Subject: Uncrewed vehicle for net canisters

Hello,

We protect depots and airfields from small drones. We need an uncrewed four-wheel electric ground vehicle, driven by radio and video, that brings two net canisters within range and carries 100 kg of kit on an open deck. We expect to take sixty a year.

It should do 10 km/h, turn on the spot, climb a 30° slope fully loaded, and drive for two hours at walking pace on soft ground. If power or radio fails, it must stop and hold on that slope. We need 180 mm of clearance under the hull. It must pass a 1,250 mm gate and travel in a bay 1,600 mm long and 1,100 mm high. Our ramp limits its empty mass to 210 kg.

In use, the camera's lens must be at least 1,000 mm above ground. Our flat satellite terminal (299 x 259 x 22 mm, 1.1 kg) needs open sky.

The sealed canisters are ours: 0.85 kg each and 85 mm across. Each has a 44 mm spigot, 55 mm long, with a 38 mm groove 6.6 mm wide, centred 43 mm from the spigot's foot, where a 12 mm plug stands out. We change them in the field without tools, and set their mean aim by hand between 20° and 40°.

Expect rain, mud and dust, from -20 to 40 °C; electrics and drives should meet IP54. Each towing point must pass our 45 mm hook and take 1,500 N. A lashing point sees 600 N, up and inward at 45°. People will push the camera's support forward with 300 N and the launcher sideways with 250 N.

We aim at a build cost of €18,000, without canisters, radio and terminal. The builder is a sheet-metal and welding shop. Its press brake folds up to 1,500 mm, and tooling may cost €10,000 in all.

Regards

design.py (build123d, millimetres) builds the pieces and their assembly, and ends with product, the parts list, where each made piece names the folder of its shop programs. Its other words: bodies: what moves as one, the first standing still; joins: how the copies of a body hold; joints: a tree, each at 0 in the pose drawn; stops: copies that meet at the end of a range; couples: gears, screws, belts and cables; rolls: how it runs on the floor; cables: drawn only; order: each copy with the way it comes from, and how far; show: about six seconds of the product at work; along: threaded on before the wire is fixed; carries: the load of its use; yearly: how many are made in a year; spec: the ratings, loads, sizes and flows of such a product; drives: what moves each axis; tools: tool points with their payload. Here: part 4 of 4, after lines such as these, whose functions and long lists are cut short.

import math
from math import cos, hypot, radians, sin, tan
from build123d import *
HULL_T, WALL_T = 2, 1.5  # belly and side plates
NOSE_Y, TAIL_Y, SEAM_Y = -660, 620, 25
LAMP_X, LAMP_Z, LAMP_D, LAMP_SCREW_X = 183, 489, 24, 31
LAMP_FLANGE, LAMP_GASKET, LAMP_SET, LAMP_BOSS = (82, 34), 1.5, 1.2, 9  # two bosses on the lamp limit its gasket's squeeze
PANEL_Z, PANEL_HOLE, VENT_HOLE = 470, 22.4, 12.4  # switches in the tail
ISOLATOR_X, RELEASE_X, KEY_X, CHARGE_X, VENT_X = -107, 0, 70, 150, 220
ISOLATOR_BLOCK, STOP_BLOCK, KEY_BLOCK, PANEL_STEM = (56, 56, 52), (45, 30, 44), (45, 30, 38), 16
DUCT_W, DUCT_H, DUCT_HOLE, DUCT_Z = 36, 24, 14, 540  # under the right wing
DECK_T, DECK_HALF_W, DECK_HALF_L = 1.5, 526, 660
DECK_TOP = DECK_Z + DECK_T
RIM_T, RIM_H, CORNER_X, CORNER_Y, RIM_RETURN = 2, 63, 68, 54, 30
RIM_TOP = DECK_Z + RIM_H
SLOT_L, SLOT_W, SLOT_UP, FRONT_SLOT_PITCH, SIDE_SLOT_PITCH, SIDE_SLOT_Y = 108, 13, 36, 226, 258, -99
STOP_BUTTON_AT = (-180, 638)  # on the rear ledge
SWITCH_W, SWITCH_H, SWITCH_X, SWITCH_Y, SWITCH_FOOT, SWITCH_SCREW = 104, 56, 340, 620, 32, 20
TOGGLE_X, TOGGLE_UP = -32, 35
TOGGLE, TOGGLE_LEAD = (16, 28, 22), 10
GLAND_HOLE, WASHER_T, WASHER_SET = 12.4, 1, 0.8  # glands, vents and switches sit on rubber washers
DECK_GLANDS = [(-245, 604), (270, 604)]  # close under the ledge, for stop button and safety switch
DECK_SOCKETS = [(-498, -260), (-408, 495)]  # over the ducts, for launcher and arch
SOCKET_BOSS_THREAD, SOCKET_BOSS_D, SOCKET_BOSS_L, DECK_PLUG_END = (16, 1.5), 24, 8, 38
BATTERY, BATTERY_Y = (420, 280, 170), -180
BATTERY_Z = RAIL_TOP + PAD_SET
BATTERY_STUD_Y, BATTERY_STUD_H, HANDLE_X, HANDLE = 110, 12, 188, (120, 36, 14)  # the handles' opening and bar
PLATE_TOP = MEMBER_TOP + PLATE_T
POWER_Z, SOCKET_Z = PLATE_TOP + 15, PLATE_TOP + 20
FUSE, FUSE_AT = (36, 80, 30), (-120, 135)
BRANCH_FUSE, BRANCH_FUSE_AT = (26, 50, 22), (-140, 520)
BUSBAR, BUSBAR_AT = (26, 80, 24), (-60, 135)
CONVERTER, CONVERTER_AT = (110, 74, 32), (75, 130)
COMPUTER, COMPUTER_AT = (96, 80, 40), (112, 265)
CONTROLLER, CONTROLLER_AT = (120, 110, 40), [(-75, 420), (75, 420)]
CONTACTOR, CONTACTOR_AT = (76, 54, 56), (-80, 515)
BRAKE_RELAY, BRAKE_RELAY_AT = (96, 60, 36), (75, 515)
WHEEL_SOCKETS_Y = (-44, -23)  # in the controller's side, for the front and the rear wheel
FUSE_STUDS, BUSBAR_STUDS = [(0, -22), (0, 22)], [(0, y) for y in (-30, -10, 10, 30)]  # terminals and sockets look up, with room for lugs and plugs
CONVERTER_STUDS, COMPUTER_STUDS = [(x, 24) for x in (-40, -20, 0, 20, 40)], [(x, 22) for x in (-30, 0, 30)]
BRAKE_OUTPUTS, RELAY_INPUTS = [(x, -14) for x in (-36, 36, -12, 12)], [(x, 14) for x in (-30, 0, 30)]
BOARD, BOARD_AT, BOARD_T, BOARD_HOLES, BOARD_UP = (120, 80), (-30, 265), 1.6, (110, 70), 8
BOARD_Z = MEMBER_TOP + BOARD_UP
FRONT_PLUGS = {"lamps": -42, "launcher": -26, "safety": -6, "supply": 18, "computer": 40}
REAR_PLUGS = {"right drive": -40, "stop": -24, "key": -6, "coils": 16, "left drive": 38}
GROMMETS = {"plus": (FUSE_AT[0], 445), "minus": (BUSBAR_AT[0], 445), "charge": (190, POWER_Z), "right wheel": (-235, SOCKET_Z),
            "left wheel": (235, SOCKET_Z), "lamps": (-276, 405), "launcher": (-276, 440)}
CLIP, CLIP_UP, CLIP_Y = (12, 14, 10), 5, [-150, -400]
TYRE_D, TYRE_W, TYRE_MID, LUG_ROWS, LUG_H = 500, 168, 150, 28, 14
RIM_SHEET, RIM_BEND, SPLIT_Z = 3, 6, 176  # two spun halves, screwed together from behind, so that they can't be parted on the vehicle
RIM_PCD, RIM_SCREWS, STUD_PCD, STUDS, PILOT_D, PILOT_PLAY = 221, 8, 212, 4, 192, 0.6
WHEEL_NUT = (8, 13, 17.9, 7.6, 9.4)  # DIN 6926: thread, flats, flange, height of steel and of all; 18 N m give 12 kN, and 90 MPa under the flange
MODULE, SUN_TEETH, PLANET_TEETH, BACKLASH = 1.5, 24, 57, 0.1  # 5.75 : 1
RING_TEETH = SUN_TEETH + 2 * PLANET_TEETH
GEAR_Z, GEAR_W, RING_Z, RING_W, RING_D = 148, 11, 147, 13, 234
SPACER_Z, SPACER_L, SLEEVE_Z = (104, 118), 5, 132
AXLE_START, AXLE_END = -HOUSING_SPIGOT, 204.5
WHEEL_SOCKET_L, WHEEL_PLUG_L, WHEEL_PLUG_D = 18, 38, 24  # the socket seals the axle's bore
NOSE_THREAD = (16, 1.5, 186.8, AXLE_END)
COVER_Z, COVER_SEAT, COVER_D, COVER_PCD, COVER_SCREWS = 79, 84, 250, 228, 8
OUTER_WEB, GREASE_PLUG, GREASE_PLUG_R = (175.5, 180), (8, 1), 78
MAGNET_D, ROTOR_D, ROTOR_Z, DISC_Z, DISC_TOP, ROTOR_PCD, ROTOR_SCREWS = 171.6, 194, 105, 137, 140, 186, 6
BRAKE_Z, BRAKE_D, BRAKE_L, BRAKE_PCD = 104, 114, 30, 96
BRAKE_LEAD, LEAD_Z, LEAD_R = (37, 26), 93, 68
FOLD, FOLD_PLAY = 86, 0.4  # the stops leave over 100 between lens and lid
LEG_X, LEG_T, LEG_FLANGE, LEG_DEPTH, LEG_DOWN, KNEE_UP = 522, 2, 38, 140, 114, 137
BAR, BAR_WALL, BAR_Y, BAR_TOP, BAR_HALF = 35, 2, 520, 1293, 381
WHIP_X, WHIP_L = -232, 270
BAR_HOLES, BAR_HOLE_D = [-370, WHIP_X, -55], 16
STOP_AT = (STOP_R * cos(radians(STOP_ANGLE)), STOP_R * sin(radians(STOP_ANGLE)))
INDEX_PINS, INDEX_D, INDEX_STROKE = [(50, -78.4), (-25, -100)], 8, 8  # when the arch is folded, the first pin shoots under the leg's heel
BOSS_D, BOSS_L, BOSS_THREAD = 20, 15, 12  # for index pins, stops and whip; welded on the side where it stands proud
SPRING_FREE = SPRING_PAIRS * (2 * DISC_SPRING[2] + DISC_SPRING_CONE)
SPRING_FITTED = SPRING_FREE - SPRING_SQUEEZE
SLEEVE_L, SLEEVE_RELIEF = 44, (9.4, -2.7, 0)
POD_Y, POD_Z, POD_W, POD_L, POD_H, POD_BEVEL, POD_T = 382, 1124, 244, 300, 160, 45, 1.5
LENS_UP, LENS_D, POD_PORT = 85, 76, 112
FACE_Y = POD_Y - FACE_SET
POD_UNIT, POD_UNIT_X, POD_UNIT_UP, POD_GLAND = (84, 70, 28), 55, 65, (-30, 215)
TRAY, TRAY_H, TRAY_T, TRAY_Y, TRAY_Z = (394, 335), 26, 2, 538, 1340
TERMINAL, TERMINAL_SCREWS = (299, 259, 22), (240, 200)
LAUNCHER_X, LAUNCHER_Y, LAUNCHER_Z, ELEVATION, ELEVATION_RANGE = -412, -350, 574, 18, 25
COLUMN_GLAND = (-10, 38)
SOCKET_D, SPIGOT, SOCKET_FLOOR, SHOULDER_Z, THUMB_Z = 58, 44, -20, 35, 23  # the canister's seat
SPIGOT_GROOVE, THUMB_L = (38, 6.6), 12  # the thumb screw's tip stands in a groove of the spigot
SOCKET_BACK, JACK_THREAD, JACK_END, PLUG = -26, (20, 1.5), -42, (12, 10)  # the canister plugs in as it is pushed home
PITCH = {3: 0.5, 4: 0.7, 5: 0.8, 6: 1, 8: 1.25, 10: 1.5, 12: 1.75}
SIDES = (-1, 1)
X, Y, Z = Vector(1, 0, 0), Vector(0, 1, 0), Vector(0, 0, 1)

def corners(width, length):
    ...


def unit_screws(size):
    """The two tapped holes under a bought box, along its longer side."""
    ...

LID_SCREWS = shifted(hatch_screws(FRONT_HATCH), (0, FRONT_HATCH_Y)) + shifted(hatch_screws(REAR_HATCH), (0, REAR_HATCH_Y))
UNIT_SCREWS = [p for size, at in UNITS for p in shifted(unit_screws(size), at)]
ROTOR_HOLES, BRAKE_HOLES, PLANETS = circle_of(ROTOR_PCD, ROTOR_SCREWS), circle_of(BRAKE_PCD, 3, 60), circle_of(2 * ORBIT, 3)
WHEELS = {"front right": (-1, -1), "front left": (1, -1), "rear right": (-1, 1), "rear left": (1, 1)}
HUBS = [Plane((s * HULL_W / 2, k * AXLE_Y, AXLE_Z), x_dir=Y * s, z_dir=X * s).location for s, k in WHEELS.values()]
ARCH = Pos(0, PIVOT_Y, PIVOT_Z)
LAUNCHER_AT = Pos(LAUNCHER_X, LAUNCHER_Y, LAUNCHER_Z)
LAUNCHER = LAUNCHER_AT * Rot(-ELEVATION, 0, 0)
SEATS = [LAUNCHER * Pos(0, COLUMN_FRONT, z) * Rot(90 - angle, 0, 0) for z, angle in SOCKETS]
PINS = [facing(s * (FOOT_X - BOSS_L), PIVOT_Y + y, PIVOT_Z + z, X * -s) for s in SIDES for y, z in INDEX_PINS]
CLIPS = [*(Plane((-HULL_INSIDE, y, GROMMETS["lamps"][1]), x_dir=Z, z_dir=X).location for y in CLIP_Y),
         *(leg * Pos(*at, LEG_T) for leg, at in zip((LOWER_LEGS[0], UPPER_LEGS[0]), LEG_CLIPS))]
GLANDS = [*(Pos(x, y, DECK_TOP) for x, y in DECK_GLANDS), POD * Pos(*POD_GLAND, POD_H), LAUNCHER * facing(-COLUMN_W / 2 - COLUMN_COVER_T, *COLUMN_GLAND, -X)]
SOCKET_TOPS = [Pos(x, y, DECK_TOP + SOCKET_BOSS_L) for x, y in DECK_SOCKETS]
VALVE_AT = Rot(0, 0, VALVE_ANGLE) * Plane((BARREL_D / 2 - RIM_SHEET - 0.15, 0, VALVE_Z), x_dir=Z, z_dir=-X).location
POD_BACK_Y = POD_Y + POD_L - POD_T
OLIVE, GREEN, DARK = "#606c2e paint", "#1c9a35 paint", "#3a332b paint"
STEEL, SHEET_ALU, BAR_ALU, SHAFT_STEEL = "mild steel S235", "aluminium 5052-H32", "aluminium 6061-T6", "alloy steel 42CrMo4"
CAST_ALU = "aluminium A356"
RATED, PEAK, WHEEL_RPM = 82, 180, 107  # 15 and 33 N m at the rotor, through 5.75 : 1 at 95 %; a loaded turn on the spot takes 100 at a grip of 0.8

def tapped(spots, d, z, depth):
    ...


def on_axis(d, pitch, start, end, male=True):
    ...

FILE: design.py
def made(material, finish, *names):
    return {name: {"folder": name.lower().replace(" ", "_"), "material": material, "finish": finish} for name in names}


def standard(size, *names, finish="zinc steel"):
    return {name: {"bought": size, "finish": finish} for name in names}


def bought(name, finish, material, grams, threads=()):
    return {"bought": name, "finish": finish, "material": material, "grams": grams, **({"threads": threads} if threads else {})}


def boxed(name, finish, material, grams, size):
    return bought(name, finish, material, grams, tapped(unit_screws(size), 5, 0, 10))


MOTOR = "frameless outer-rotor brushless motor 170 x 25, 48 V 970 W, 15 Nm rated, 33 Nm peak, 620 rpm, class F, with Hall sensors and winding thermistor"
BRAKE = "spring-applied twin-disc brake 114 x 30, 32 Nm, 12 V, 24 W to lift and 6 W to hold"
CANISTER = "sealed net canister with retaining groove and coaxial plug, 12 V 0.5 A"
ISOLATOR = "battery isolator switch 60 V 200 A, for a 22 mm hole, IP65"
STOP_BUTTON = "latching emergency stop button 22 mm, one break contact in a sealed block, 10 A, IP67"
KEY_SWITCH = "key switch 22 mm, one make contact, 10 A, IP65"
PLUNGER = "spring index plunger M12, 8 mm pin, with rest position"
PIECES = {
    **made(STEEL, OLIVE, "Belly", "Front side", "Rear side", "Doubler", "Axle beam", "Bulkhead", "Cross member", "Battery rail", "Battery stop", "Tow eye", "Nose rib", "Deck", "Gusset",
           "Bearer", "Backing plate", "Cable duct", "Socket boss", "Front rim", "Rear rim", "Side rim", "Left side rim", "Side pocket", "Switch plate", "Battery strap",
           "Right foot", "Left foot", "Lower leg", "Left upper leg", "Right upper leg", "Crossbar", "Leg shoe", "Boss", "Pivot tube",
           "Right pod shell", "Left pod shell", "Pod front", "Pod back", "Tray cheek", "Tray web", "Right horn", "Left horn", "Cradle", "Column front", "Column back", "Canister socket"),
    **made(SHEET_ALU, OLIVE, "Front lid", "Rear lid", "Pod floor", "Pod visor", "Tray", "Column cover", "Lipped cover"),
    **made(SHEET_ALU, "aluminium", "Equipment plate", "Board hood", "Partition"),
    **made(SHEET_ALU, GREEN, "Inner rim", "Outer rim"),
    **made("foam", "black rubber", "Front gasket", "Rear gasket", "Battery pad", "Socket gasket"),  # closed-cell EPDM
    **made("rubber EPDM", "black rubber", "Camera gasket", "Lamp gasket"),
    **made("FR4", "green", "Control board"),
    **made(BAR_ALU, DARK, "Axle housing", "Wheel shell"),
    **made(CAST_ALU, DARK, "Inner cover", "Outer cover"),
    **made(CAST_ALU, "aluminium", "Rotor disc"),
    **made(BAR_ALU, "aluminium", "Stator carrier"),
    **made(BAR_ALU, "#3f7d28 paint", "Camera plate"),
    **made(BAR_ALU, "black", "Bezel"),
    **made(SHAFT_STEEL, "blackened steel", "Axle"),
    **made(SHAFT_STEEL, "steel", "Ring gear", "Planet carrier"),
    **made("case-hardening steel 16MnCr5", "steel", "Sun gear", "Planet gear"),
    **made("steel C45", "steel", "Planet pin", "Bearing spacer", "Stator spacer", "Sun sleeve"),
    **made("acetal (POM)", "black plastic", "Pivot bush"),
    **made("stainless steel 303", "stainless steel", "Cable sleeve", "Trunnion"),
    # Every screw and stud without a nylon-insert nut is set in medium threadlocker, but for those of the lids and the clamp knobs
    **standard("CLINCH M6", "Member nut", "Rail nut", "Tray nut", "Cradle nut"),
    **standard("CLINCH M5", "Ledge nut", "Pod nut", "Rim nut"),
    **standard("CLINCH M4", "Hood nut", "Face nut", "Visor nut", "Column nut"),
    **standard("STANDOFF M3x8", "Standoff"),
    **standard("ISO7380 M3x6", "Board screw"),
    **standard("ISO7380 M4x8", "Hood screw", "Visor screw", "Column screw"),
    **standard("ISO7380 M4x10", "Rotor screw"),
    **standard("ISO7380 M5x8", "Switch screw", "Pod screw"),
    **standard("ISO7380 M5x10", "Buckle screw", "Lamp screw", "Unit screw", "Radio screw", "Terminal screw", "Rim screw"),
    **standard("ISO7380 M5x12", "Cover screw"),
    **standard("ISO7380 M5x16", "Brake screw"),
    **standard("ISO7380 M5x30", "Drum screw"),
    **standard("ISO7380 M6x10", "Strap screw", "Plate screw", "Tray screw"),
    **standard("ISO7380 M6x12", "Cheek screw"),
    **standard("ISO7380 M6x16", "Lid screw", "Cradle screw"),
    **standard("ISO7380 M8x20", "Horn bolt"),
    **standard("ISO4762 M3x16", "Camera screw"),
    **standard("ISO4762 M4x10", "Face screw", finish="black zinc steel"),
    **standard("ISO4762 M8x16", "Axle screw"),
    **standard("ISO4762 M8x20", "Deck bolt"),
    **standard("ISO4762 M12x16", "Stop screw"),
    **standard("ISO4762 M10x30", "Housing screw"),
    **standard("ISO7040 M10", "Pivot nut"),
    **standard("ISO7040 M8", "Horn locknut"),
    **standard("ISO7040 M6", "Cheek nut"),
    **standard("ISO7089 M4", "Face washer"),
    **standard("ORING 12x1.5", "Jack seal", finish="black rubber"),
    **standard("ORING 40x2", "Axle seal", finish="black rubber"),
    **standard("ORING 86x2", "Housing seal", finish="black rubber"),
    **standard("ORING 208x2.5", "Cover seal", finish="black rubber"),
    **standard("ORING 230x2", "Drum seal", finish="black rubber"),
    **standard("ORING 239x4", "Rim seal", finish="black rubber"),
    **{f"{name} bearing {part}": bought(f"ball bearing {size}", "steel", "bearing steel 100Cr6", grams)
       for name, size, masses in (("Inboard", "6206-2RS", (65, 135)), ("Rotor", "6905-2RS", (15, 27)), ("Outboard", "6303-2RS", (38, 77)), ("Planet", "6001-2RS C3", (7, 15)))
       for part, grams in zip(("inner", "outer"), masses)},
    "Axle key": bought("parallel key DIN 6885 A 10 x 8 x 40", "steel", "steel C45", 24),
    "Stator key": bought("parallel key DIN 6885 A 8 x 7 x 22", "steel", "steel C45", 9),
    "Stack key": bought("parallel key DIN 6885 A 4 x 4 x 20", "steel", "steel C45", 2.4),
    "Weld nut": bought("hexagon weld nut DIN 929 M10", "steel", "cold-heading steel C10C", 10, on_axis(10, 1.5, 0, 8, False)),
    "Housing washer": bought("bonded seal for M10, 10.7 x 16 x 1.5", "zinc steel", "steel DC01", 1),
    "Axle washer": bought("bonded seal for M8, 8.7 x 14 x 1", "zinc steel", "steel DC01", 0.7),
    "Bearing nut": bought("nylon-insert nut DIN 985 M16 x 1.5", "zinc steel", "steel C45", 31, on_axis(*NOSE_THREAD[:2], 0, 10.5, False)),
    "Wheel stud": bought("stud DIN 976 B M8 x 30, class 8.8", "zinc steel", "bolt steel 23MnB4", 10, on_axis(8, 1.25, 0, -30)),
    **{name: bought("nylon-insert flange nut DIN 6926 M8, class 8", "zinc steel", "bolt steel 23MnB4", 8, tapped([(0, 0)], WHEEL_NUT[0], 0, WHEEL_NUT[3]))
       for name in ("Wheel nut", "Deck locknut")},
    "Shim": bought("shim ring DIN 988 17 x 24 x 1", "steel", "steel C45", 2),  # picked from the set so that the wheel's bearings have no preload
    "Planet washer": bought("shim ring DIN 988 12 x 18 x 2", "steel", "steel C45", 2),
    "Rotor circlip": {**bought("circlip DIN 472 42 x 1.75", "blackened steel", "spring steel", 5), "flexible": True},
    "Gear seal": bought("radial shaft seal 32 x 42 x 4", "black rubber", "rubber FKM", 4),
    "Grease plug": bought("screw plug DIN 908 M8 x 1 with seal", "zinc steel", "steel C45", 4, on_axis(*GREASE_PLUG, 0, -6)),
    "Wheel socket": bought("potted hybrid socket for an axle's bore, 3 x 60 A peak and 9 signal poles, IP68", "black plastic", "PBT-GF30", 20, on_axis(WHEEL_PLUG_D - 4, 1, -8, -WHEEL_SOCKET_L)),
    "Wheel plug": bought("keyed hybrid plug with coupling ring, 3 x 60 A peak and 9 signal poles, IP68", "black plastic", "PBT-GF30", 30, on_axis(WHEEL_PLUG_D - 4, 1, -9, -WHEEL_SOCKET_L, False)),
    "Hub cap": bought("rubber-coated end cap 40 x 7", "black rubber", "rubber NBR", 10),
    "Deck nut": bought("closed-end rivet nut M6 with under-head seal", "zinc steel", "cold-heading steel C10C", 5, on_axis(6, 1, -3, -15, False)),
    "Lip seal": bought("radial shaft seal with dust lip DIN 3760 AS 40 x 52 x 7", "black rubber", "rubber NBR", 10),
    "Stator": bought(MOTOR, "copper", "electrical steel M270-35A", 1700),
    "Hall board": bought(MOTOR, "black plastic", "PBT-GF30", 15),
    "Magnet ring": bought(MOTOR, "steel", "steel C45", 1400, tapped(ROTOR_HOLES, 4, DISC_Z, -10)),
    "Brake body": bought(BRAKE, "zinc steel", "steel C45", 1150, tapped(BRAKE_HOLES, 5, BRAKE_Z, 12)),
    "Brake disc": bought(BRAKE, "dark grey", "steel C45", 150),
    "Tyre": bought("tubeless lugged ATV tyre 500 x 168 on 10 inch", "black rubber", "rubber NR", 4100),
    "Valve": bought("angled clamp-in tubeless valve for a hole of 8.3, with seal and cap", "black", "brass C360", 14, on_axis(8, 1, -RIM_SHEET, -RIM_SHEET - 4.5)),

    "Valve nut": bought("valve nut M8 x 1", "brass", "brass C360", 1, on_axis(8, 1, 0, 3.5, False)),
    "Buckle": bought("lashing strap buckle", "black", "zinc", 110, tapped([(0, s * 40) for s in SIDES], 5, 0, 12)),
    "Safety switch": bought("sealed toggle switch with potted leads, 12 V 10 A, IP67", "black plastic", "PA6", 25, on_axis(12, 0.75, -RIM_T, 8)),
    "Switch guard": bought("flip guard for a toggle switch, with its nut", "#a8261a plastic", "PA6", 8, on_axis(12, 0.75, 0, 10, False)),
    "Gland": bought("cable gland M12 x 1.5, IP68", "black plastic", "PA6", 5, on_axis(12, 1.5, 0, -8)),
    "Vent": bought("membrane vent plug M12 x 1.5, IP68", "black plastic", "PA6", 3, on_axis(12, 1.5, 0, -8)),
    "Gland nut": bought("gland locknut M12 x 1.5", "nickel", "brass C360", 3, on_axis(12, 1.5, 0, 4, False)),
    "Panel nut": bought("panel nut M22 x 1", "nickel", "brass C360", 10, on_axis(22, 1, 0, 6, False)),
    "Lamp": bought("sealed LED lamp 12 V 3 W, flange mount", "aluminium", BAR_ALU, 60, tapped([(s * LAMP_SCREW_X, 0) for s in SIDES], 5, LAMP_SET, -10)),
    "Isolator": bought(ISOLATOR, "#b3261e plastic", "PA6-GF30", 45, on_axis(22, 1, 0, -PANEL_STEM)),
    "Stop button": bought(STOP_BUTTON, "#c0281e plastic", "PA6", 40, on_axis(22, 1, 0, -PANEL_STEM)),
    "Key switch": bought(KEY_SWITCH, "chrome", "zinc", 55, on_axis(22, 1, 0, -PANEL_STEM)),
    "Charge socket": bought("capped charge socket 60 V 25 A, IP67", "black plastic", "PA6", 30, on_axis(22, 1, 0, -PANEL_STEM)),
    "Release socket": bought("capped two-pole socket 12 V 15 A, IP67", "black plastic", "PA6", 25, on_axis(22, 1, 0, -PANEL_STEM)),
    "Deck socket": bought("keyed panel socket M12 with thread M16 x 1.5, seal and potted lead, IP67", "nickel", "brass C360", 18,
                          on_axis(*SOCKET_BOSS_THREAD, 0, -SOCKET_BOSS_L) + on_axis(12, 1, 3, 13)),
    "Deck plug": bought("keyed shielded cable plug M12, IP67", "nickel", "brass C360", 28, on_axis(12, 1, 4, 13, False)),
    "Isolator block": bought(ISOLATOR, "black plastic", "PA6-GF30", 190, on_axis(22, 1, 0, PANEL_STEM, False)),
    "Stop block": bought(STOP_BUTTON, "dark grey", "PA6", 35, on_axis(22, 1, 0, PANEL_STEM, False)),
    "Key block": bought(KEY_SWITCH, "dark grey", "PA6", 35, on_axis(22, 1, 0, PANEL_STEM, False)),
    "Cable clip": bought("adhesive cable clip for 4 to 5 mm", "black plastic", "PA6", 1),
    "Grommet": bought("grommet 20 x 26", "black rubber", "rubber EPDM", 2),
    "Duct grommet": bought("grommet 9 x 14", "black rubber", "rubber EPDM", 1),
    "Blanking plug": bought("blind grommet for a hole of 14", "black rubber", "rubber EPDM", 1),
    "Ledge grommet": bought("grommet 6 x 10", "black rubber", "rubber EPDM", 1),
    "Bar grommet": bought("grommet 12 x 16", "black rubber", "rubber EPDM", 1),
    "Gland washer": bought("sealing washer 12 x 17 x 1", "black rubber", "rubber EPDM", 0.2),
    "Panel washer": bought("sealing washer 22 x 30 x 1", "black rubber", "rubber EPDM", 0.4),
    "Battery": bought("LiFePO4 battery 51.2 V 50 Ah, 150 A, with two handles, M8 terminals, BMS protection, thermistor and fused charge port", "#23303c plastic", "ABS", 24000),
    "Fuse": boxed("fuse holder with 150 A 70 V fuse", "black plastic", "PA6-GF30", 110, FUSE),
    "Branch fuse": boxed("fuse holder with 10 A 70 V fuse", "black plastic", "PA6-GF30", 30, BRANCH_FUSE),
    "Busbar": boxed("insulated busbar 200 A, four terminals", "black plastic", "PA6-GF30", 120, BUSBAR),
    "Converter": boxed("DC-DC converter 48 V to 12 V 240 W, with three fused outputs", "aluminium", "aluminium A380", 450, CONVERTER),
    "Computer": boxed("fanless Linux computer 12 V 10 W with inertial unit and 60 W PoE port", "dark grey", BAR_ALU, 340, COMPUTER),
    "Contactor": boxed("contactor 200 A with precharge, coil 12 V 4 W", "black plastic", "PA6-GF30", 380, CONTACTOR),
    "Controller": boxed("dual brushless motor controller 48 V, 2 x 60 A phase, with battery current limit, thermistor inputs, enable input and RS-485", "black", BAR_ALU, 650, CONTROLLER),
    "Brake relay": boxed("brake switch 12 V 15 A with two force-guided relays, holding voltage and diode input for an outside supply", "dark grey", "PA6-GF30", 140, BRAKE_RELAY),
    "Index body": bought(PLUNGER, "stainless steel", "stainless steel 303", 18, on_axis(BOSS_THREAD, PITCH[BOSS_THREAD], 0, -BOSS_L)),
    "Index pin": bought(PLUNGER, "stainless steel", "stainless steel 420", 27),
    "Pivot bolt": bought("shoulder screw ISO 7379 12 x 40, M10", "zinc steel", SHAFT_STEEL, 60, on_axis(10, 1.5, -40, -56)),
    "Friction washer": bought("moulded friction washer 12.3 x 38 x 2", "dark grey", "phenolic laminate", 4),
    "Thrust washer": bought("hardened washer 12.2 x 25 x 3", "zinc steel", "steel C45", 9),
    "Disc springs": bought(f"greased stack of eight disc springs DIN 2093 A 25, two by two, {SPRING_FREE:.1f} free, 5 kN as fitted at {SPRING_FITTED:.1f}", "blackened steel", "spring steel", 35),
    "Pivot shim": bought("shim ring DIN 988 12 x 18 x 0.5", "stainless steel", "stainless spring steel 301", 0.6),
    "Slide washer": bought("self-adhesive nylon washer 12.5 x 20 x 1", "black plastic", "PA6", 0.2),
    "Whip": bought("whip antenna with stud M12", "black", "stainless spring steel 301", 35, on_axis(BOSS_THREAD, PITCH[BOSS_THREAD], BOSS_L, 0)),
    "Window": bought("tinted toughened glass window 88 x 3", "#1b1e22", "glass", 46),
    "Camera": bought("flange-mount PoE zoom camera 48 V 6 W, IP66", "black", BAR_ALU, 450),
    "Network switch": boxed("four-port PoE network switch 48 V 3 W, IP65", "dark grey", BAR_ALU, 150, POD_UNIT),
    "Radio": boxed("PoE control and video radio modem 48 V 6 W, IP65", "dark grey", BAR_ALU, 170, POD_UNIT),
    "Terminal": bought("flat PoE satellite terminal 48 V 30 W, IP67", "#606c2e plastic", "ASA", 1100, tapped(corners(*TERMINAL_SCREWS), 5, 0, 10)),
    "Clamp knob": bought("star knob 34 with stud M6 x 12", "#6d8a30 plastic", "PA6-GF30", 14, on_axis(6, 1, 0, -12)),
    "Thumb screw": bought("thumb screw M6 x 12 with nylon locking patch", "black plastic", "PA6-GF30", 5, on_axis(6, 1, 0, -THUMB_L)),
    "Canister jack": bought("sealed push-in coaxial power jack M20 x 1.5, 12 V 5 A", "black plastic", "PBT-GF30", 14, on_axis(*JACK_THREAD, SOCKET_BACK, SOCKET_FLOOR - 0.3)),
    "Canister": bought(CANISTER, "#2f4a33 paint", BAR_ALU, 380),
    "Canister collar": bought(CANISTER, "aluminium", BAR_ALU, 420),
    "Canister cap": bought(CANISTER, "#8a9a45 plastic", "PP", 50),
}
PIECES["Axle"]["threads"] = on_axis(*NOSE_THREAD)
PIECES["Cable sleeve"]["threads"] = on_axis(BOSS_THREAD, PITCH[BOSS_THREAD], SLEEVE_RELIEF[1], -BOSS_L)
PIECES["Socket boss"]["threads"] = on_axis(*SOCKET_BOSS_THREAD, 0, SOCKET_BOSS_L, False)
PIECES["Boss"]["threads"] = tapped([(0, 0)], BOSS_THREAD, 0, BOSS_L)
PIECES["Canister socket"]["threads"] = on_axis(*JACK_THREAD, SOCKET_BACK, SOCKET_FLOOR, False)


def copies(name, count, first=1):
    return [f"{name}-{k}" for k in range(first, first + count)]


def each(count, *names):
    return [copy for name in names for copy in copies(name, count)]


def of_wheel(w, *names, count=1):
    """The copies in wheel w, counted from 0."""
    return [copy for name in names for copy in copies(name, count, w * count + 1)]


def paired(a, b, how):
    """Joins each copy of a to one of b; the copies of a are shared out evenly."""
    return [[copy, b[k * len(b) // len(a)], how] for k, copy in enumerate(a)]


def put(names, way=Z, travel=40):
    return {"put": [names] if isinstance(names, str) else names, "from": [round(v, 4) for v in way], "travel": travel}


def led(names, *moves):
    """A step whose copies go in round corners; the moves count from their place outward."""
    return {"put": [names] if isinstance(names, str) else names, "path": [list(move) for move in moves]}


def group(name, *steps):
    return {"group": name, "steps": list(steps)}


def spot(place, *at):
    return (place * Pos(*at)).position


def toward(place, way):
    return spot(place, *way) - place.position


def both_sides(name, count, travel, inward=False, first=1):
    """Two steps for copies that go in from the right and from the left."""
    return [put(copies(name, count, first + k * count), X * (-s if inward else s), travel) for k, s in enumerate(SIDES)]


bodies, joins, joints, couples, drives, wheel_steps = {"hull": []}, [], [], [], [], []
for w, (name, (s, end)) in enumerate(WHEELS.items()):
    out, hub, wheel, rotor = X * s, HUBS[w], f"{name} wheel", f"{name} rotor"
    one = lambda piece, w=w: f"{piece}-{w + 1}"
    bearing = lambda piece, k: [f"{piece} bearing inner-{k}", f"{piece} bearing outer-{k}"]
    rotor_rings = [f"Rotor bearing outer-{k}" for k in (w + 1, w + 5)]
    bodies[wheel] = (of_wheel(w, "Wheel shell", "Inner cover", "Outer cover", "Partition", "Ring gear", "Lip seal", "Gear seal", "Cover seal", "Drum seal", "Inboard bearing outer",
                              "Outboard bearing outer", "Hub cap", "Grease plug", "Inner rim", "Outer rim", "Rim seal", "Tyre", "Valve", "Valve nut")
                     + of_wheel(w, "Cover screw", count=COVER_SCREWS) + of_wheel(w, "Drum screw", "Rim screw", "Rim nut", count=RIM_SCREWS) + of_wheel(w, "Wheel stud", "Wheel nut", count=STUDS))
    bodies[rotor] = of_wheel(w, "Rotor disc", "Magnet ring", "Sun gear", "Brake disc", "Rotor circlip") + rotor_rings + of_wheel(w, "Rotor screw", count=ROTOR_SCREWS)
    joints += [{"name": wheel, "type": "hinge", "on": "hull", "moves": wheel, "at": spot(hub, 0, 0, TYRE_MID), "axis": X},
               {"name": rotor, "type": "hinge", "on": "hull", "moves": rotor, "at": spot(hub, 0, 0, SPACER_Z[1]), "axis": X}]
    drives.append({"joint": wheel, "by": [one("Stator"), one("Magnet ring")], "rated": RATED, "peak": PEAK, "speed": 6 * WHEEL_RPM, "brake": True})
    planet_steps = []
    for p, at in enumerate(PLANETS):
        k, planet = 3 * w + p + 1, f"{name} planet {p + 1}"
        bodies[planet] = [f"Planet gear-{k}", f"Planet bearing outer-{k}"]
        joints.append({"name": planet, "type": "hinge", "on": "hull", "moves": planet, "at": spot(hub, *at, GEAR_Z + GEAR_W / 2), "axis": X})
        couples.append({"follows": planet, "drive": wheel, "ratio": RING_TEETH / PLANET_TEETH, "between": [f"Planet gear-{k}", one("Ring gear")]})
        joins += [[f"Planet bearing outer-{k}", f"Planet gear-{k}", "press"], [f"Planet pin-{k}", one("Planet carrier"), "press"]]
        planet_steps += [group(planet, put(f"Planet gear-{k}"), put(bearing("Planet", k), -out, 15), put(f"Planet pin-{k}", -out, 30), put(f"Planet washer-{k}", out, 20)),
                         put(f"@{planet}", -out, 20)]
    # The sun drives all three planets, and they drive the ring; the couples follow the train backward from the driven wheel, by one planet
    couples.append({"follows": rotor, "drive": f"{name} planet 1", "ratio": -PLANET_TEETH / SUN_TEETH, "between": [one("Sun gear"), f"Planet gear-{3 * w + 1}"]})
    joins += [[one("Sun gear"), one("Rotor disc"), "press"], [one("Stator"), one("Stator carrier"), "press"], [one("Lip seal"), one("Inner cover"), "press"],
              [one("Hub cap"), one("Outer cover"), "press"], [one("Inboard bearing outer"), one("Inner cover"), "glue"], [one("Outboard bearing outer"), one("Outer cover"), "glue"],
              [one("Gear seal"), one("Partition"), "press"], [one("Rotor circlip"), one("Rotor disc"), "snap"], [one("Wheel socket"), one("Axle"), "glue"],
              [one("Stator carrier"), one("Axle"), "glue"], *paired(rotor_rings, [one("Rotor disc")], "glue"), *paired(of_wheel(w, "Rim nut", count=RIM_SCREWS), [one("Outer rim")], "press")]
    key_way = toward(hub, -X)
    wheel_steps += [
        group(f"{name} cover", put(one("Inner cover")), put(one("Lip seal"), out, 45), put(bearing("Inboard", w + 1), out, 40), put(one("Cover seal"), out, 15)),
        group(f"{name} stator", put(one("Stator carrier")), put(one("Stack key"), key_way, 10), put(of_wheel(w, "Stator", "Hall board"), out, 50),
              put(of_wheel(w, "Brake body", "Brake disc"), out, 35), put(of_wheel(w, "Brake screw", count=3), -out, 20)),
        group(f"{name} partition", put(one("Partition")), put(one("Gear seal"), out, 10)),
        group(f"{name} sun", put(one("Sun gear")), put(f"@{name} partition", -out, 20)),
        group(rotor, put(one("Rotor disc")), put(one("Magnet ring"), -out, 35), put(of_wheel(w, "Rotor screw", count=ROTOR_SCREWS), out, 15), put(f"@{name} sun", out, 15),
              put(one("Sun sleeve"), -out, 60), put(bearing("Rotor", w + 5), -out, 35), put(one("Bearing spacer"), -out, 25), put(bearing("Rotor", w + 1), -out, 20),
              put(one("Rotor circlip"), -out, 10)),
        group(f"{name} carrier", put(one("Planet carrier")), *planet_steps),
        group(f"{name} hub", put(one("Outer cover")), put(bearing("Outboard", w + 1), -out, 30), put(of_wheel(w, "Wheel stud", count=STUDS), out, 20)),
        # The gear room gets 60 g of semi-fluid EP gear grease (NLGI 0) before its plug goes in, and the labyrinth is packed with waterproof grease
        group(f"{name} drive", put(one("Axle")), put(one("Axle seal"), -out, 80), put(f"@{name} cover", out, 165), put(one("Stator key"), key_way, 10), put(f"@{name} stator", out, 130),
              put(one("Wheel socket"), -out, 15), put(one("Stator spacer"), out, 105), put(one("Wheel shell"), out, 130), put(of_wheel(w, "Cover screw", count=COVER_SCREWS), -out, 15),
              put(f"@{rotor}", out, 105), put(one("Ring gear"), out, 60), put(f"@{name} carrier", out, 60), put(one("Shim"), out, 35), put(one("Drum seal"), out, 15),
              put(f"@{name} hub", out, 50), put(of_wheel(w, "Drum screw", count=RIM_SCREWS), out, 40), put(one("Bearing nut"), out, 22), put(one("Hub cap"), out, 12),
              put(one("Grease plug"), out, 12), put(one("Axle key"), key_way, 10)),
        group(f"{name} housing", put(one("Axle housing")), put(one("Housing seal"), -out, 22)),
        put(f"@{name} housing", out, 25), put(of_wheel(w, "Housing washer", count=4), out, 45), put(of_wheel(w, "Housing screw", count=4), out, 70),
        put(f"@{name} drive", out, 90), put(of_wheel(w, "Axle washer", count=2), -Z, 30), put(of_wheel(w, "Axle screw", count=2), -Z, 40),
        led(one("Wheel plug"), -out * 50, Z * 130, -out * 100, Z * 220),
        group(f"{name} rim", put(one("Outer rim")), put(of_wheel(w, "Rim nut", count=RIM_SCREWS), out, 10), put(one("Valve"), toward(hub * VALVE_AT, Z), 12),
              put(one("Valve nut"), toward(hub * VALVE_AT, -Z), 25)),
        group(wheel, put(one("Inner rim")), put(one("Tyre"), out, 120), put(one("Rim seal"), out, 70), put(f"@{name} rim", out, 70), put(of_wheel(w, "Rim screw", count=RIM_SCREWS), -out, 15)),
        put(f"@{wheel}", out, 150), put(of_wheel(w, "Wheel nut", count=STUDS), out, 20)]

bodies["arch"] = (each(2, "Lower leg", "Leg shoe", "Pivot tube", "Pivot bush", "Tray cheek", "Cheek screw", "Cheek nut") + each(8, "Pod nut", "Pod screw") + ["Gland-3", "Gland washer-3", "Gland nut-3"]
                  + each(3, "Bar grommet") + copies("Boss", 3, 5) + copies("Cable clip", 2, 3)
                  + each(1, "Left upper leg", "Right upper leg", "Crossbar", "Cable sleeve", "Stop screw", "Whip", "Right pod shell", "Left pod shell", "Pod front", "Pod back", "Pod floor", "Camera gasket",
                         "Camera plate", "Bezel", "Window", "Camera", "Network switch", "Radio", "Pod visor", "Tray", "Tray web", "Terminal")
                  + each(4, "Face nut", "Face washer", "Face screw", "Camera screw", "Radio screw", "Visor nut", "Visor screw", "Terminal screw") + each(6, "Tray nut", "Tray screw"))
bodies["launcher"] = (each(1, "Cradle", "Column front", "Column back", "Column cover", "Lipped cover") + each(4, "Cradle nut", "Slide washer") + each(16, "Column nut", "Column screw") + ["Gland-4", "Vent-2"]
                      + [f"Gland {part}-{k}" for part in ("washer", "nut") for k in (4, 6)]
                      + each(2, "Trunnion", "Cradle screw", "Clamp knob", "Canister socket", "Socket gasket", "Canister jack", "Jack seal", "Thumb screw", "Canister", "Canister collar", "Canister cap"))
PIN_JOINTS = [f"index pin {k + 1}" for k in range(len(PINS))]
for k, (name, at) in enumerate(zip(PIN_JOINTS, PINS)):
    bodies[name] = [f"Index pin-{k + 1}"]
    joints.append({"name": name, "type": "slide", "on": "hull", "moves": name, "at": at.position, "axis": toward(at, Z), "range": [0, INDEX_STROKE],
                   "holds_by": [f"Index pin-{k + 1}", f"Index body-{k + 1}"]})
FOLD_RANGE = [-FOLD_PLAY, FOLD + FOLD_PLAY]
joints += [{"name": "arch fold", "type": "hinge", "on": "hull", "moves": "arch", "at": ARCH.position, "axis": X, "range": FOLD_RANGE,
            "after": {name: INDEX_STROKE for name in PIN_JOINTS}, "holds_by": ["Index pin-1", "Leg shoe-1"]},
           {"name": "launcher elevation", "type": "hinge", "on": "hull", "moves": "launcher", "at": LAUNCHER_AT.position, "axis": -X, "range": [0, ELEVATION_RANGE],
            "holds_by": ["Clamp knob-1", "Right horn-1"]}]

# MIG seams: continuous round the tub, which they seal, and stitched elsewhere
SIDE_PLATES = ["Front side-1", "Front side-2", "Rear side-1", "Rear side-2"]
POD_SHELLS = ["Right pod shell-1", "Left pod shell-1"]
SIDE_RIMS = ["Side rim-1", "Left side rim-1"]
WELDS = [(SIDE_PLATES + ["Bulkhead-1"] + each(2, "Axle beam", "Battery rail", "Battery stop", "Nose rib") + each(4, "Tow eye", "Doubler"), ["Belly-1"]), (each(2, "Front side"), each(2, "Rear side")),
         (each(2, "Front side"), ["Bulkhead-1"]), (["Belly-1", "Bulkhead-1", "Backing plate-1"] + each(2, "Nose rib", "Cable duct", "Socket boss") + each(4, "Bearer"), ["Deck-1"]),
         (each(16, "Weld nut"), each(4, "Doubler")), (each(4, "Doubler"), each(2, "Axle beam")), (each(4, "Doubler"), SIDE_PLATES), (SIDE_PLATES, each(2, "Axle beam")),
         (each(2, "Rear side"), ["Cross member-1"]), (each(2, "Cable duct"), SIDE_PLATES[::2]),
         (SIDE_PLATES + each(4, "Gusset") + SIDE_RIMS + ["Front rim-1", "Rear rim-1"], ["Deck-1"]), (["Front rim-1"], ["Belly-1"]),
         (each(4, "Gusset"), ["Front side-1", "Rear side-1", "Front side-2", "Rear side-2"]), (each(4, "Bearer"), each(2, "Rear side")), (["Backing plate-1"], ["Front side-1"]),
         (each(4, "Boss"), ["Right foot-1", "Left foot-1"]), (copies("Boss", 3, 5), [*each(2, "Leg shoe"), "Crossbar-1"]),
         (SIDE_RIMS, ["Front rim-1"]), (SIDE_RIMS, ["Rear rim-1"]), (each(2, "Side pocket"), ["Side rim-1"]),
         (each(2, "Leg shoe"), each(2, "Lower leg")), (each(2, "Pivot tube"), each(2, "Leg shoe")), (each(2, "Pivot tube"), each(2, "Lower leg")),
         (["Right upper leg-1", "Left upper leg-1"], each(2, "Lower leg")), (["Right upper leg-1", "Left upper leg-1", *POD_SHELLS, "Tray web-1"] + each(2, "Tray cheek"), ["Crossbar-1"]),
         (each(2, "Tray cheek"), ["Tray web-1"]),
         (POD_SHELLS, ["Pod front-1"]), (POD_SHELLS, ["Pod back-1"]), (POD_SHELLS[:1], POD_SHELLS[1:]),
         (["Column front-1", "Column back-1"], ["Cradle-1"]), (each(2, "Canister socket") + ["Column back-1"], ["Column front-1"])]
PRESSED = [(each(4, "Member nut"), ["Cross member-1", "Axle beam-2"] * 2), (each(4, "Rail nut"), each(2, "Battery rail")),
           (each(16, "Column nut"), ["Column front-1", "Column back-1"] * 2),
           (each(2, "Ledge nut"), ["Rear rim-1"]), (each(4, "Standoff") + each(2, "Hood nut"), ["Equipment plate-1"]), (each(4, "Pod nut"), POD_SHELLS),
           (copies("Pod nut", 4, 5), ["Pod front-1", "Pod back-1"]), (each(4, "Face nut"), ["Pod front-1"]), (each(6, "Tray nut"), ["Tray-1"]), (each(4, "Cradle nut"), ["Cradle-1"]),
           (each(4, "Visor nut"), POD_SHELLS), (each(2, "Pivot bush"), each(2, "Pivot tube"))]
joins += [join for a, b in WELDS for join in paired(a, b, "weld")] + [join for a, b in PRESSED for join in paired(a, b, "press")]
joins += paired(each(2, "Battery pad"), each(2, "Battery rail"), "glue") + [["Window-1", "Bezel-1", "glue"], ["Ledge grommet-1", "Rear rim-1", "snap"]]
joins += paired(each(len(LID_SCREWS), "Deck nut"), ["Deck-1"], "crimp") + paired(each(4, "Cable clip"), ["Front side-1", "Front side-1", "Lower leg-1", "Right upper leg-1"], "glue")
joins += paired(each(len(GROMMETS), "Grommet"), ["Bulkhead-1"], "snap") + paired(each(3, "Bar grommet"), ["Crossbar-1"], "snap") + paired(each(4, "Slide washer"), ["Cradle-1"], "glue")
joins += paired(each(2, "Socket gasket"), each(2, "Canister socket"), "glue")
joins += paired(each(2, "Duct grommet"), SIDE_PLATES[::2], "snap") + paired(each(2, "Blanking plug"), SIDE_PLATES[1::2], "snap")

UP = toward(LAUNCHER, Z)
# Each weldment is coated before anything is screwed, riveted or glued to it. A wheel's lead goes in with its stator, and ends in the axle's socket;
# the other cables go in before the lids and covers. Coating and cabling are not among the steps
order = [
    *(group(f"doubler {w + 1}", put(f"Doubler-{w + 1}"), put(of_wheel(w, "Weld nut", count=4), X * -s, 10)) for w, (s, _) in enumerate(WHEELS.values())),
    group("front beam", put("Axle beam-1"), put("@doubler 1", -X, 20), put("@doubler 2", X, 20)),
    group("rear beam", put("Axle beam-2"), put(["Member nut-2", "Member nut-4"], -Z, 140), put("@doubler 3", -X, 20), put("@doubler 4", X, 20)),
    put("Belly-1"), put(each(2, "Nose rib"), Z, 250), put("@front beam", Z, 360), put("@rear beam", Z, 360),
    *(put(side, X * SIDES[k % 2], 20) for k, side in enumerate(SIDE_PLATES)),
    put("Bulkhead-1", Z, 360),
    *(step for k in (1, 2) for step in (group(f"rail {k}", put(f"Battery rail-{k}"), put(copies("Rail nut", 2, 2 * k - 1), -Z, 20)), put(f"@rail {k}", Z, 360))),
    put(each(2, "Battery stop"), Z, 360), group("member", put("Cross member-1"), put(["Member nut-1", "Member nut-3"], -Z, 35)), put("@member", Z, 290), put(each(4, "Tow eye"), -Y, 20),
    group("rear rim", put("Rear rim-1"), put(each(2, "Ledge nut"), -Z, 10)),
    group("deck", put("Deck-1"), put(each(2, "Socket boss"), Z, 10), put("Front rim-1", -Y, 100), put("@rear rim", Y, 100), put("Side rim-1", -X, 20), put("Left side rim-1", X, 20),
          put(each(2, "Side pocket"), -X, 10)),
    put("@deck", Z, 20), put(each(4, "Gusset", "Bearer") + each(2, "Cable duct") + ["Backing plate-1"], -Z, 30), put(each(len(LID_SCREWS), "Deck nut"), Z, 90),
    led(each(2, "Cable clip"), X * 150, Z * 250), put(each(2, "Duct grommet"), X, 10), put(each(2, "Blanking plug"), X, 10), put(each(2, "Deck socket"), Z, 70),
    put(each(len(GROMMETS), "Grommet"), Y, 10), *wheel_steps,
    led(each(2, "Lamp gasket"), Y * 120, Z * 150), led(each(2, "Lamp"), Y * 120, Z * 150), put(each(4, "Lamp screw"), -Y, 15),
    put(each(4, "Panel washer") + ["Gland washer-5"], Y, 10), put(["Isolator-1", "Release socket-1", "Key switch-1", "Charge socket-1", "Vent-1"], Y, 60),
    led(each(1, "Isolator block", "Key block") + each(2, "Panel nut"), -Y * 100, Z * 190), led("Gland nut-5", -Y * 100, -X * 100, Z * 170),
    put("Panel washer-5", Z, 10), led("Stop block-1", -Y * 60, Z * 60), put("Stop button-1", Z, 25),
    put(each(2, "Gland washer"), Z, 70), put(each(2, "Gland"), Z, 70), *(led(f"Gland nut-{k + 1}", -Z * 30, (-x, -60, 0), Z * 115) for k, (x, _) in enumerate(DECK_GLANDS)),
    put(each(2, "Battery pad"), Z, 350), put("Battery-1", Z, 350), put(each(2, "Battery strap"), Z, 350), put(each(4, "Strap screw"), Z, 350),
    group("electrics", put("Equipment plate-1"), put(each(4, "Standoff") + each(2, "Hood nut"), -Z, 12),
          put(each(1, "Fuse", "Branch fuse", "Busbar", "Converter", "Computer", "Contactor", "Brake relay") + each(2, "Controller"), Z, 10), put(each(len(UNIT_SCREWS), "Unit screw"), -Z, 15),
          put("Control board-1", Z, 10), put(each(4, "Board screw"), Z, 10), put("Board hood-1", Z, 20), put(each(2, "Hood screw"), Z, 15)),
    put("@electrics", Z, 280), put(each(4, "Plate screw"), Z, 270),
    put(each(2, "Buckle"), Z, 35), put(each(4, "Buckle screw"), -Z, 12),
    group("switch", put("Switch plate-1"), put("Safety switch-1", Y, 45), put("Switch guard-1", -Y, 15)), put("@switch", Z, 10), put(each(2, "Switch screw"), Z, 15),
    put("Ledge grommet-1", Z, 10),
    group("pod front", put("Pod front-1"), put(each(4, "Face nut") + copies("Pod nut", 2, 5), Y, 10)),
    group("pod back", put("Pod back-1"), put(copies("Pod nut", 2, 7), -Y, 10)),
    *(group(f"pod side {k + 1}", put(POD_SHELLS[k]), put(copies("Pod nut", 2, 2 * k + 1), X * -s, 10), put(copies("Visor nut", 2, 2 * k + 1), -Z, 10)) for k, s in enumerate(SIDES)),
    group("pod", put("@pod side 1"), put("@pod side 2", X, 15), put("@pod front", -Y, 15), put("@pod back", Y, 15)),
    *(group(f"shoe {k + 1}", put(f"Leg shoe-{k + 1}"), put(f"Boss-{k + 5}", X * s, 15)) for k, s in enumerate(SIDES)),
    *(group(f"{side} leg", put(f"Lower leg-{k}"), put(f"@shoe {k}", X * -s, 20), put(f"Pivot tube-{k}", X * s, 45), put(f"{side.title()} upper leg-1", Z, 20))
      for k, side, s in ((1, "right", -1), (2, "left", 1))),
    group("camera", put("Camera plate-1"), group("bezel", put("Bezel-1"), put("Window-1", Y, 10)), put("@bezel", -Y, 10), put("Camera-1", Y, 15), put(each(4, "Camera screw"), Y, 20)),
    group("tray", put("Tray-1"), *both_sides("Tray nut", 3, 10, inward=True), put("Terminal-1", Z, 30), put(each(4, "Terminal screw"), -Z, 15)),
    *(group(f"{side} foot", put(f"{side.title()} foot-1"), put(copies("Boss", 2, k), X * -s, 20)) for k, side, s in ((1, "right", -1), (3, "left", 1))),
    group("arch", put("Crossbar-1"), put("@right leg", -X, 50), put("@left leg", X, 50), put("@pod", -Z, 40), put(each(2, "Tray cheek"), Z, 25), put("Tray web-1", Z, 40),
          put("Boss-7", Z, 10), put(copies("Cable clip", 2, 3), X, 60),
          *both_sides("Pivot bush", 1, 45, inward=True), put("Whip-1", Z, 20), put(each(3, "Bar grommet"), -Z, 15), put("Gland washer-3", Z, 12), put("Gland-3", Z, 12), put("Gland nut-3", -Z, 12),
          put(["Network switch-1", "Radio-1"], -Y, 20), put(each(4, "Radio screw"), Y, 15), put("Camera gasket-1", -Y, 10), put(each(4, "Face washer"), -Y, 10),
          put("@camera", -Y, 110), put(each(4, "Face screw"), -Y, 20),
          put("Pod floor-1", -Z, 25), *both_sides("Pod screw", 2, 15), put(copies("Pod screw", 2, 5), -Y, 15), put(copies("Pod screw", 2, 7), Y, 15),
          put("Pod visor-1", Z, 60), put(each(4, "Visor screw"), Z, 15),
          *both_sides("Cheek screw", 1, 15), *both_sides("Cheek nut", 1, 15, inward=True), put("@tray", Z, 35), *both_sides("Tray screw", 3, 15),
          *both_sides("Friction washer", 1, 10, inward=True), put("@right foot", X, 20), put("@left foot", -X, 20), *both_sides("Thrust washer", 1, 20), *both_sides("Disc springs", 1, 20),
          *both_sides("Pivot shim", 1, 15), *both_sides("Pivot bolt", 1, 60), *both_sides("Pivot nut", 1, 15, inward=True)),
    put(["Right horn-1", "Left horn-1"], Z, 70), put(each(4, "Horn bolt"), -Z, 25), put(each(4, "Horn locknut"), Z, 20),
    put("@arch", Z, 150), *(step for k, s in zip((1, 3), SIDES) for step in (led(copies("Deck bolt", 2, k), Z * 25, X * -s * 100, Y * -250, Z * 750),
                                                                                led(copies("Deck locknut", 2, k), -Z * 20, X * s * 150))),
    put("Cable sleeve-1", X, 30), put("Stop screw-1", -X, 35),
    *(led([f"Index body-{k + 1}", f"Index pin-{k + 1}"], toward(at, Z) * 120, Z * 120) for k, at in enumerate(PINS)),
    group("right column cover", put("Lipped cover-1"), put("Gland washer-4", -X, 12), put("Gland-4", -X, 12), put("Gland nut-4", X, 12)),
    group("left column cover", put("Column cover-1"), put("Gland washer-6", X, 12), put("Vent-2", X, 12), put("Gland nut-6", -X, 12)),
    group("column front", put("Column front-1"), put(copies("Column nut", 4), X, 10), put(copies("Column nut", 4, 9), -X, 10),
          *(put(f"Canister socket-{k + 1}", toward(at, Z), 40) for k, at in enumerate(SEATS))),
    group("column back", put("Column back-1"), put(copies("Column nut", 4, 5), X, 10), put(copies("Column nut", 4, 13), -X, 10)),
    group("launcher", put("Cradle-1"), *both_sides("Cradle nut", 2, 10, inward=True), put("@column front", UP, 10), put("@column back", UP, 10),
          *(step for k, at in enumerate(SEATS, 1) for step in (group(f"jack {k}", put(f"Canister jack-{k}"), put(f"Jack seal-{k}", toward(at, Z), 10)),
                                                               led(f"@jack {k}", toward(at, -Z) * 15, X * 90), put(f"Socket gasket-{k}", toward(at, Z), 10))),
          put("@right column cover", -X, 15), put("@left column cover", X, 15), *both_sides("Column screw", 8, 15), *both_sides("Slide washer", 2, 10)),
    put("@launcher", Z, 180), *both_sides("Trunnion", 1, 10), *both_sides("Cradle screw", 1, 17), *both_sides("Clamp knob", 1, 12.5), put("Deck plug-1", Z, 80), put("Deck plug-2", Z, 80),
    put(["Front gasket-1", "Rear gasket-1"], Z, 150), put(["Front lid-1", "Rear lid-1"], Z, 150), put(each(len(LID_SCREWS), "Lid screw"), Z, 150),
    *(put([f"Canister-{k + 1}", f"Canister collar-{k + 1}", f"Canister cap-{k + 1}"], toward(at, Z), 70) for k, at in enumerate(SEATS)), put(each(2, "Thumb screw"), X, 15)]


def cable(d, *stretches, finish="black rubber"):
    """A cable through the corners of (body, corner, corner, ...) stretches, with bends of a good three diameters."""
    way = [(stretch[0], Vector(p)) for stretch in stretches for p in stretch[1:]]
    heading = [(b[1] - a[1]).normalized() for a, b in zip(way, way[1:])]
    through = [[*way[0], heading[0]]]
    for (body, p), before, after in zip(way[1:], heading, heading[1:]):
        reach = 3.15 * d * tan(radians(before.get_angle(after)) / 2)
        through += [[body, p - before * reach, before], [body, p + after * reach, after]] if reach > 0.05 else [[body, p, before]]
    return {"d": d, "finish": finish, "through": through + [[*way[-1], heading[-1]]]}


def lead(d, *way, finish="black rubber"):
    return cable(d, ("hull", *way), finish=finish)


def bridge(d, a, b, z, finish="black rubber"):
    """From one stud up, across at height z, and down to another."""
    return lead(d, a, (*a[:2], z), (*b[:2], z), b, finish=finish)


def plug(name, out=0.0, z=BOARD_Z + BOARD_T + 3):
    """The mouth of a plug on the control board, or a point further out."""
    x, s = (FRONT_PLUGS[name], -1) if name in FRONT_PLUGS else (REAR_PLUGS[name], 1)
    return (BOARD_AT[0] + x, BOARD_AT[1] + s * (BOARD[1] / 2 + out), z)


def clipped(at):
    """The straight stretch through a cable clip."""
    return [spot(at, 0, y, CLIP_UP) for y in (-20, 20)]


def stud(size, at, x=0, y=0):
    return (at[0] + x, at[1] + y, PLATE_TOP + size[2] + 6)


def riser(d, name, end, z):
    """From a plug on the control board up, across at height z."""
    return lead(d, plug(name), plug(name, 20), plug(name, 20, z), (*end[:2], z), end)


def through_duct(x, y):
    """From inside the hull to the underside of a deck socket."""
    return [(-262, y, DUCT_Z), (-330, y, DUCT_Z), (x + 40, y, DUCT_Z - 5), (x, y, DUCT_Z - 5), (x, y, DECK_TOP)]


#   51.2 V, 150 A: battery, fuse, isolator, contactor, two controllers; return by the busbar (25 mm2, 16 mm2 to each controller). Each of the four
#     channels is set to draw 32 A at most from the battery, which gives peak torque up to 6 km/h: 4 x 32 A and the converter's 5 A make 133 A
#   12 V, 20 A: converter, fed through its own 10 A fuse from ahead of the contactor, with fused outputs to control board (5 A), computer (7.5 A) and brake relay (10 A)
#   5 V, 0.1 A: regulator on the control board
#   48 V, 1 A: the computer's PoE port, by a deck socket and up the right leg to the pod's switch, and on to camera, radio and terminal
# Each motor (60 A peak in its phases), its Hall sensors and its thermistor: the controller of its side, which folds the current back from 110 C in the winding
# Each brake (2 A to lift, 1 A to hold): the brake relay, by a lead of its own. Motor and brake leads meet in one plug at the axle's inner end
# Controllers: RS-485 and enable line from the control board. Lamps (0.5 A, own fuse), contactor coil (0.35 A) and brake relay coils (0.1 A): its low-side switches
# The stop button and the key switch each break the 12 V of the contactor coil, the brake relay's coils, the controllers' enable lines and the launcher:
#   the bridges are shut off, and the brakes, which have no tie to the motors' bus, fall in whatever the firmware does
# For towing, 12 V from outside on the release socket lifts the four brakes; pulling that plug drops them
# Launcher plug (0.5 A a canister, own fuse): behind stop button, key switch and guarded safety switch, the feed stays dead until a high-side switch closes as well as
#   the canister's own low-side switch. Its cable has no ground core, and the board reads feed and lines for shorts before it arms
RED, BATTERY_END = "red rubber", BATTERY_Y + BATTERY[1] / 2 + 8
LIVE_IN, LAMP_BACK = stud(CONTACTOR, CONTACTOR_AT, -27), NOSE_Y + HULL_T + LAMP_SET + 34
ISOLATOR_END, KEY_END, SOCKET_END = TAIL_Y - HULL_T - ISOLATOR_BLOCK[2], TAIL_Y - HULL_T - KEY_BLOCK[2], TAIL_Y + WASHER_SET - PANEL_STEM
fuse, busbar, converter, computer, brakes, relay = ([stud(size, at, *p) for p in studs] for size, at, studs in (
    (FUSE, FUSE_AT, FUSE_STUDS), (BUSBAR, BUSBAR_AT, BUSBAR_STUDS), (CONVERTER, CONVERTER_AT, CONVERTER_STUDS), (COMPUTER, COMPUTER_AT, COMPUTER_STUDS),
    (BRAKE_RELAY, BRAKE_RELAY_AT, BRAKE_OUTPUTS), (BRAKE_RELAY, BRAKE_RELAY_AT, RELAY_INPUTS)))
cables = [
    *(bridge(9, (x, BATTERY_Y + BATTERY_STUD_Y, BATTERY_Z + BATTERY[2] + BATTERY_STUD_H), end, z, finish)
      for (x, z), end, finish in ((GROMMETS["plus"], fuse[0], RED), (GROMMETS["minus"], busbar[0], "black rubber"))),
    lead(9, fuse[1], (*fuse[1][:2], PANEL_Z + 14), (FUSE_AT[0], 450, PANEL_Z + 14), (ISOLATOR_X, 520, PANEL_Z + 14), (ISOLATOR_X, ISOLATOR_END, PANEL_Z + 14), finish=RED),
    lead(9, (ISOLATOR_X, ISOLATOR_END, PANEL_Z - 14), (*LIVE_IN[:2], PANEL_Z - 14), LIVE_IN, finish=RED),
    *(bridge(7, stud(CONTACTOR, CONTACTOR_AT, x), stud(CONTROLLER, at, -s * 20, 30), z, RED) for s, at, x, z in zip(SIDES, CONTROLLER_AT, (5, 25), (445, 455))),
    *(bridge(7, start, stud(CONTROLLER, at, s * 20, 30), z) for s, at, start, z in zip(SIDES, CONTROLLER_AT, busbar[:1:-1], (440, 460))),
    bridge(3, stud(CONTACTOR, CONTACTOR_AT, -27, -6), stud(BRANCH_FUSE, BRANCH_FUSE_AT, 0, -12), 415, RED),
    bridge(3, stud(BRANCH_FUSE, BRANCH_FUSE_AT, 0, 12), converter[0], 495, RED), bridge(3, busbar[1], converter[1], 420),
    lead(7, (CHARGE_X, SOCKET_END, PANEL_Z), (CHARGE_X, 560, PANEL_Z), (190, 480, PANEL_Z), (190, 140, PANEL_Z), (190, 70, POWER_Z), (190, BATTERY_END, POWER_Z)),
    riser(4, "supply", converter[2], 430), bridge(4, converter[3], relay[1], 475), bridge(4, converter[4], computer[1], 440), riser(3, "computer", computer[0], 440),
    *(riser(4, name, stud(CONTROLLER, at, 0, 12), 430) for name, at in zip(("right drive", "left drive"), CONTROLLER_AT)),

    lead(3, plug("coils"), plug("coils", 10), plug("coils", 10, 400), (0, 345, 400), (0, 515, 400), (0, 515, POWER_Z), (-38, 515, POWER_Z)), riser(3, "coils", relay[0], 470),
    lead(4, (RELEASE_X, SOCKET_END, PANEL_Z), (RELEASE_X, 556, PANEL_Z), (RELEASE_X, 556, 430), (*relay[2][:2], 430), relay[2]),
    lead(5, plug("stop"), plug("stop", 20), plug("stop", 20, 508), (*DECK_GLANDS[0], 508), (*DECK_GLANDS[0], 593), (DECK_GLANDS[0][0], STOP_BUTTON_AT[1], 593),
         (STOP_BUTTON_AT[0] - STOP_BLOCK[0] / 2, STOP_BUTTON_AT[1], 593)),
    lead(4, plug("key"), plug("key", 20), plug("key", 20, 486), (KEY_X, 540, PANEL_Z + 12), (KEY_X, KEY_END, PANEL_Z + 12)),
    lead(5, plug("safety"), plug("safety", 20), plug("safety", 20, 515), (*DECK_GLANDS[1], 515), (*DECK_GLANDS[1], 593), (SWITCH_X + TOGGLE_X, SWITCH_Y + SWITCH_SCREW, 593),
         (SWITCH_X + TOGGLE_X, SWITCH_Y + SWITCH_SCREW, RIM_TOP + TOGGLE_UP - TOGGLE[1] / 2)),
    lead(4, plug("lamps"), plug("lamps", 20), plug("lamps", 20, 420), (-230, 150, 420), *((GROMMETS["lamps"][0], y, GROMMETS["lamps"][1]) for y in (70, -20)),
         *clipped(CLIPS[0]), *clipped(CLIPS[1]), (-LAMP_X, -580, LAMP_Z), (-LAMP_X, LAMP_BACK, LAMP_Z)),
    lead(4, (7 - LAMP_X, LAMP_BACK, LAMP_Z), (7 - LAMP_X, -603, LAMP_Z), (LAMP_X, -603, LAMP_Z), (LAMP_X, LAMP_BACK, LAMP_Z)),
    lead(5, plug("launcher"), plug("launcher", 20), plug("launcher", 20, 470), *((GROMMETS["launcher"][0], y, GROMMETS["launcher"][1]) for y in (100, -180)),
         (-262, DECK_SOCKETS[0][1], 480), *through_duct(*DECK_SOCKETS[0])),
    cable(5, ("hull", spot(SOCKET_TOPS[0], 0, 0, DECK_PLUG_END), (*DECK_SOCKETS[0], 665)),
          ("launcher", spot(GLANDS[3], 0, 0, 47) + Z * 52, spot(GLANDS[3], 0, 0, 47), spot(LAUNCHER, 0, *COLUMN_GLAND), spot(SEATS[0], 0, 0, -68), spot(SEATS[0], 0, 0, JACK_END))),
    cable(3, ("launcher", *(spot(SEATS[k], 5, 0, JACK_END - z) for k, z in ((0, 0), (0, 14), (1, 14), (1, 0))))),
    lead(5, computer[2], (*computer[2][:2], 522), (-215, DECK_SOCKETS[1][1], 522), *through_duct(*DECK_SOCKETS[1])),
    cable(5, ("hull", spot(SOCKET_TOPS[1], 0, 0, DECK_PLUG_END), (*DECK_SOCKETS[1], 620)),
          ("arch", spot(ARCH, -400, *STOP_AT), spot(ARCH, LEG_T + CLIP_UP - LEG_X, *STOP_AT), *clipped(CLIPS[2]), *clipped(CLIPS[3]), (-390, 508, 1207),
           (-364, BAR_Y - 2.5, 1275), (BAR_HOLES[2], BAR_Y - 2.5, 1275),
           (BAR_HOLES[2], BAR_Y - 2.5, 1212), (-75, 580, 1189), (-75, POD_BACK_Y - POD_UNIT[2], 1189))),
    *(cable(d, ("arch", *way)) for d, front in ((5, POD_BACK_Y - POD_UNIT[2]),) for way in (
        [(0, FACE_Y + 100, POD_Z + LENS_UP), (0, 560, POD_Z + LENS_UP), (-25, 600, 1182), (-25, front, 1182)],
        [(-45, front, 1165), (-45, 625, 1165), (40, 625, 1165), (40, front, 1165)],
        [(POD_GLAND[0], front, 1209), (POD_GLAND[0], POD_Y + POD_GLAND[1], 1209), (POD_GLAND[0], POD_Y + POD_GLAND[1], TRAY_Z + TRAY_T)])),
    cable(3, ("arch", (70, POD_BACK_Y - POD_UNIT[2], 1202), (70, 590, 1202), (BAR_HOLES[2], BAR_Y + 4, 1232), (BAR_HOLES[2], BAR_Y + 4, 1267), (WHIP_X, BAR_Y + 3, 1267),
              (WHIP_X, BAR_Y + 2, BAR_TOP)))]
for hub, (s, k), start in zip(HUBS, WHEELS.values(), brakes):
    x, y, z = spot(hub, 0, 0, AXLE_START - WHEEL_SOCKET_L - WHEEL_PLUG_L)
    socket_y, side, drop, high = CONTROLLER_AT[0][1] + WHEEL_SOCKETS_Y[k > 0], s * GROMMETS["left wheel"][0], x - s * 38, 420 + 4 * k
    motor_way = [(side, socket_y, SOCKET_Z), (side, -340, SOCKET_Z)] if k < 0 else [(s * 260, socket_y, SOCKET_Z), (s * 260, y, SOCKET_Z + 42)]
    brake_way = [(side, 475, high), (side, 200, SOCKET_Z + 7), (side, -340, SOCKET_Z + 7), (drop, y - 7, SOCKET_Z + 7)] if k < 0 else [(s * 150, 475, high), (drop, y + 7, high)]
    cables += [lead(9, (s * 139, socket_y, SOCKET_Z), *motor_way, (drop, y, motor_way[-1][2]), (drop, y, z), (x, y, z)),
               lead(4, start, (*start[:2], high), (start[0], 475, high), *brake_way, (drop, y + 7 * k, z), (x, y + 7 * k, z)),
               lead(8, *(spot(hub, *p) for p in ((-2, 0, AXLE_START + 10), (-2, 0, LEAD_Z), (LEAD_R, 0, LEAD_Z)))),
               lead(3, *(spot(hub, *p) for p in ((75, 15, LEAD_Z), (75, BRAKE_LEAD[1], LEAD_Z), (*BRAKE_LEAD, LEAD_Z), (*BRAKE_LEAD, BRAKE_Z))))]

product = {
    "name": "Counter-drone net launcher ground vehicle",
    "yearly": 60,
    "pieces": PIECES,
    "bodies": bodies,
    "joins": joins,
    "joints": joints,
    "couples": couples,
    "drives": drives,
    "stops": [{"joint": "arch fold", "at": at, "between": ["Stop screw-1", "Left foot-1"]} for at in FOLD_RANGE]
    + [{"joint": "launcher elevation", "at": at, "between": ["Clamp knob-1", "Right horn-1"]} for at in (0, ELEVATION_RANGE)],
    "rolls": {"along": -Y, "wheels": [[f"{name} wheel", f"Tyre-{w + 1}"] for w, name in enumerate(WHEELS)]},
    "tools": [{"on": "Deck-1", "at": [0, SEAM_Y + 10, DECK_TOP], "payload_kg": 100}],
    "carries": [{"on": ["Deck-1", "Front lid-1", "Rear lid-1"], "newtons": 1000}],
    "cables": cables,
    "order": order,
    "show": [{"move": {"roll": 1200}, "seconds": 2}, {"move": {"launcher elevation": ELEVATION_RANGE}, "seconds": 1}, {"move": {"launcher elevation": 0, "roll": 0}, "seconds": 1.5},
             {"move": {name: INDEX_STROKE for name in PIN_JOINTS}, "seconds": 0.3}, {"move": {"arch fold": FOLD}, "seconds": 1.2},
             {"move": {name: 0 for name in PIN_JOINTS}, "seconds": 0.3}],
    "spec": {"grams": 165000, "volts": 51.2, "ip": 54,
             "loads": [{"on": "Tow eye-2", "newtons": 1500, "way": -Y}, {"on": "Crossbar-1", "newtons": 300, "way": -Y}, {"on": "Column back-1", "newtons": 250, "way": X},
                       {"on": "Side rim-1", "newtons": 600, "way": (X + Z).normalized(), "at": [-DECK_HALF_W, SIDE_SLOT_Y + SIDE_SLOT_PITCH / 2, RIM_TOP - 10]}]},
}
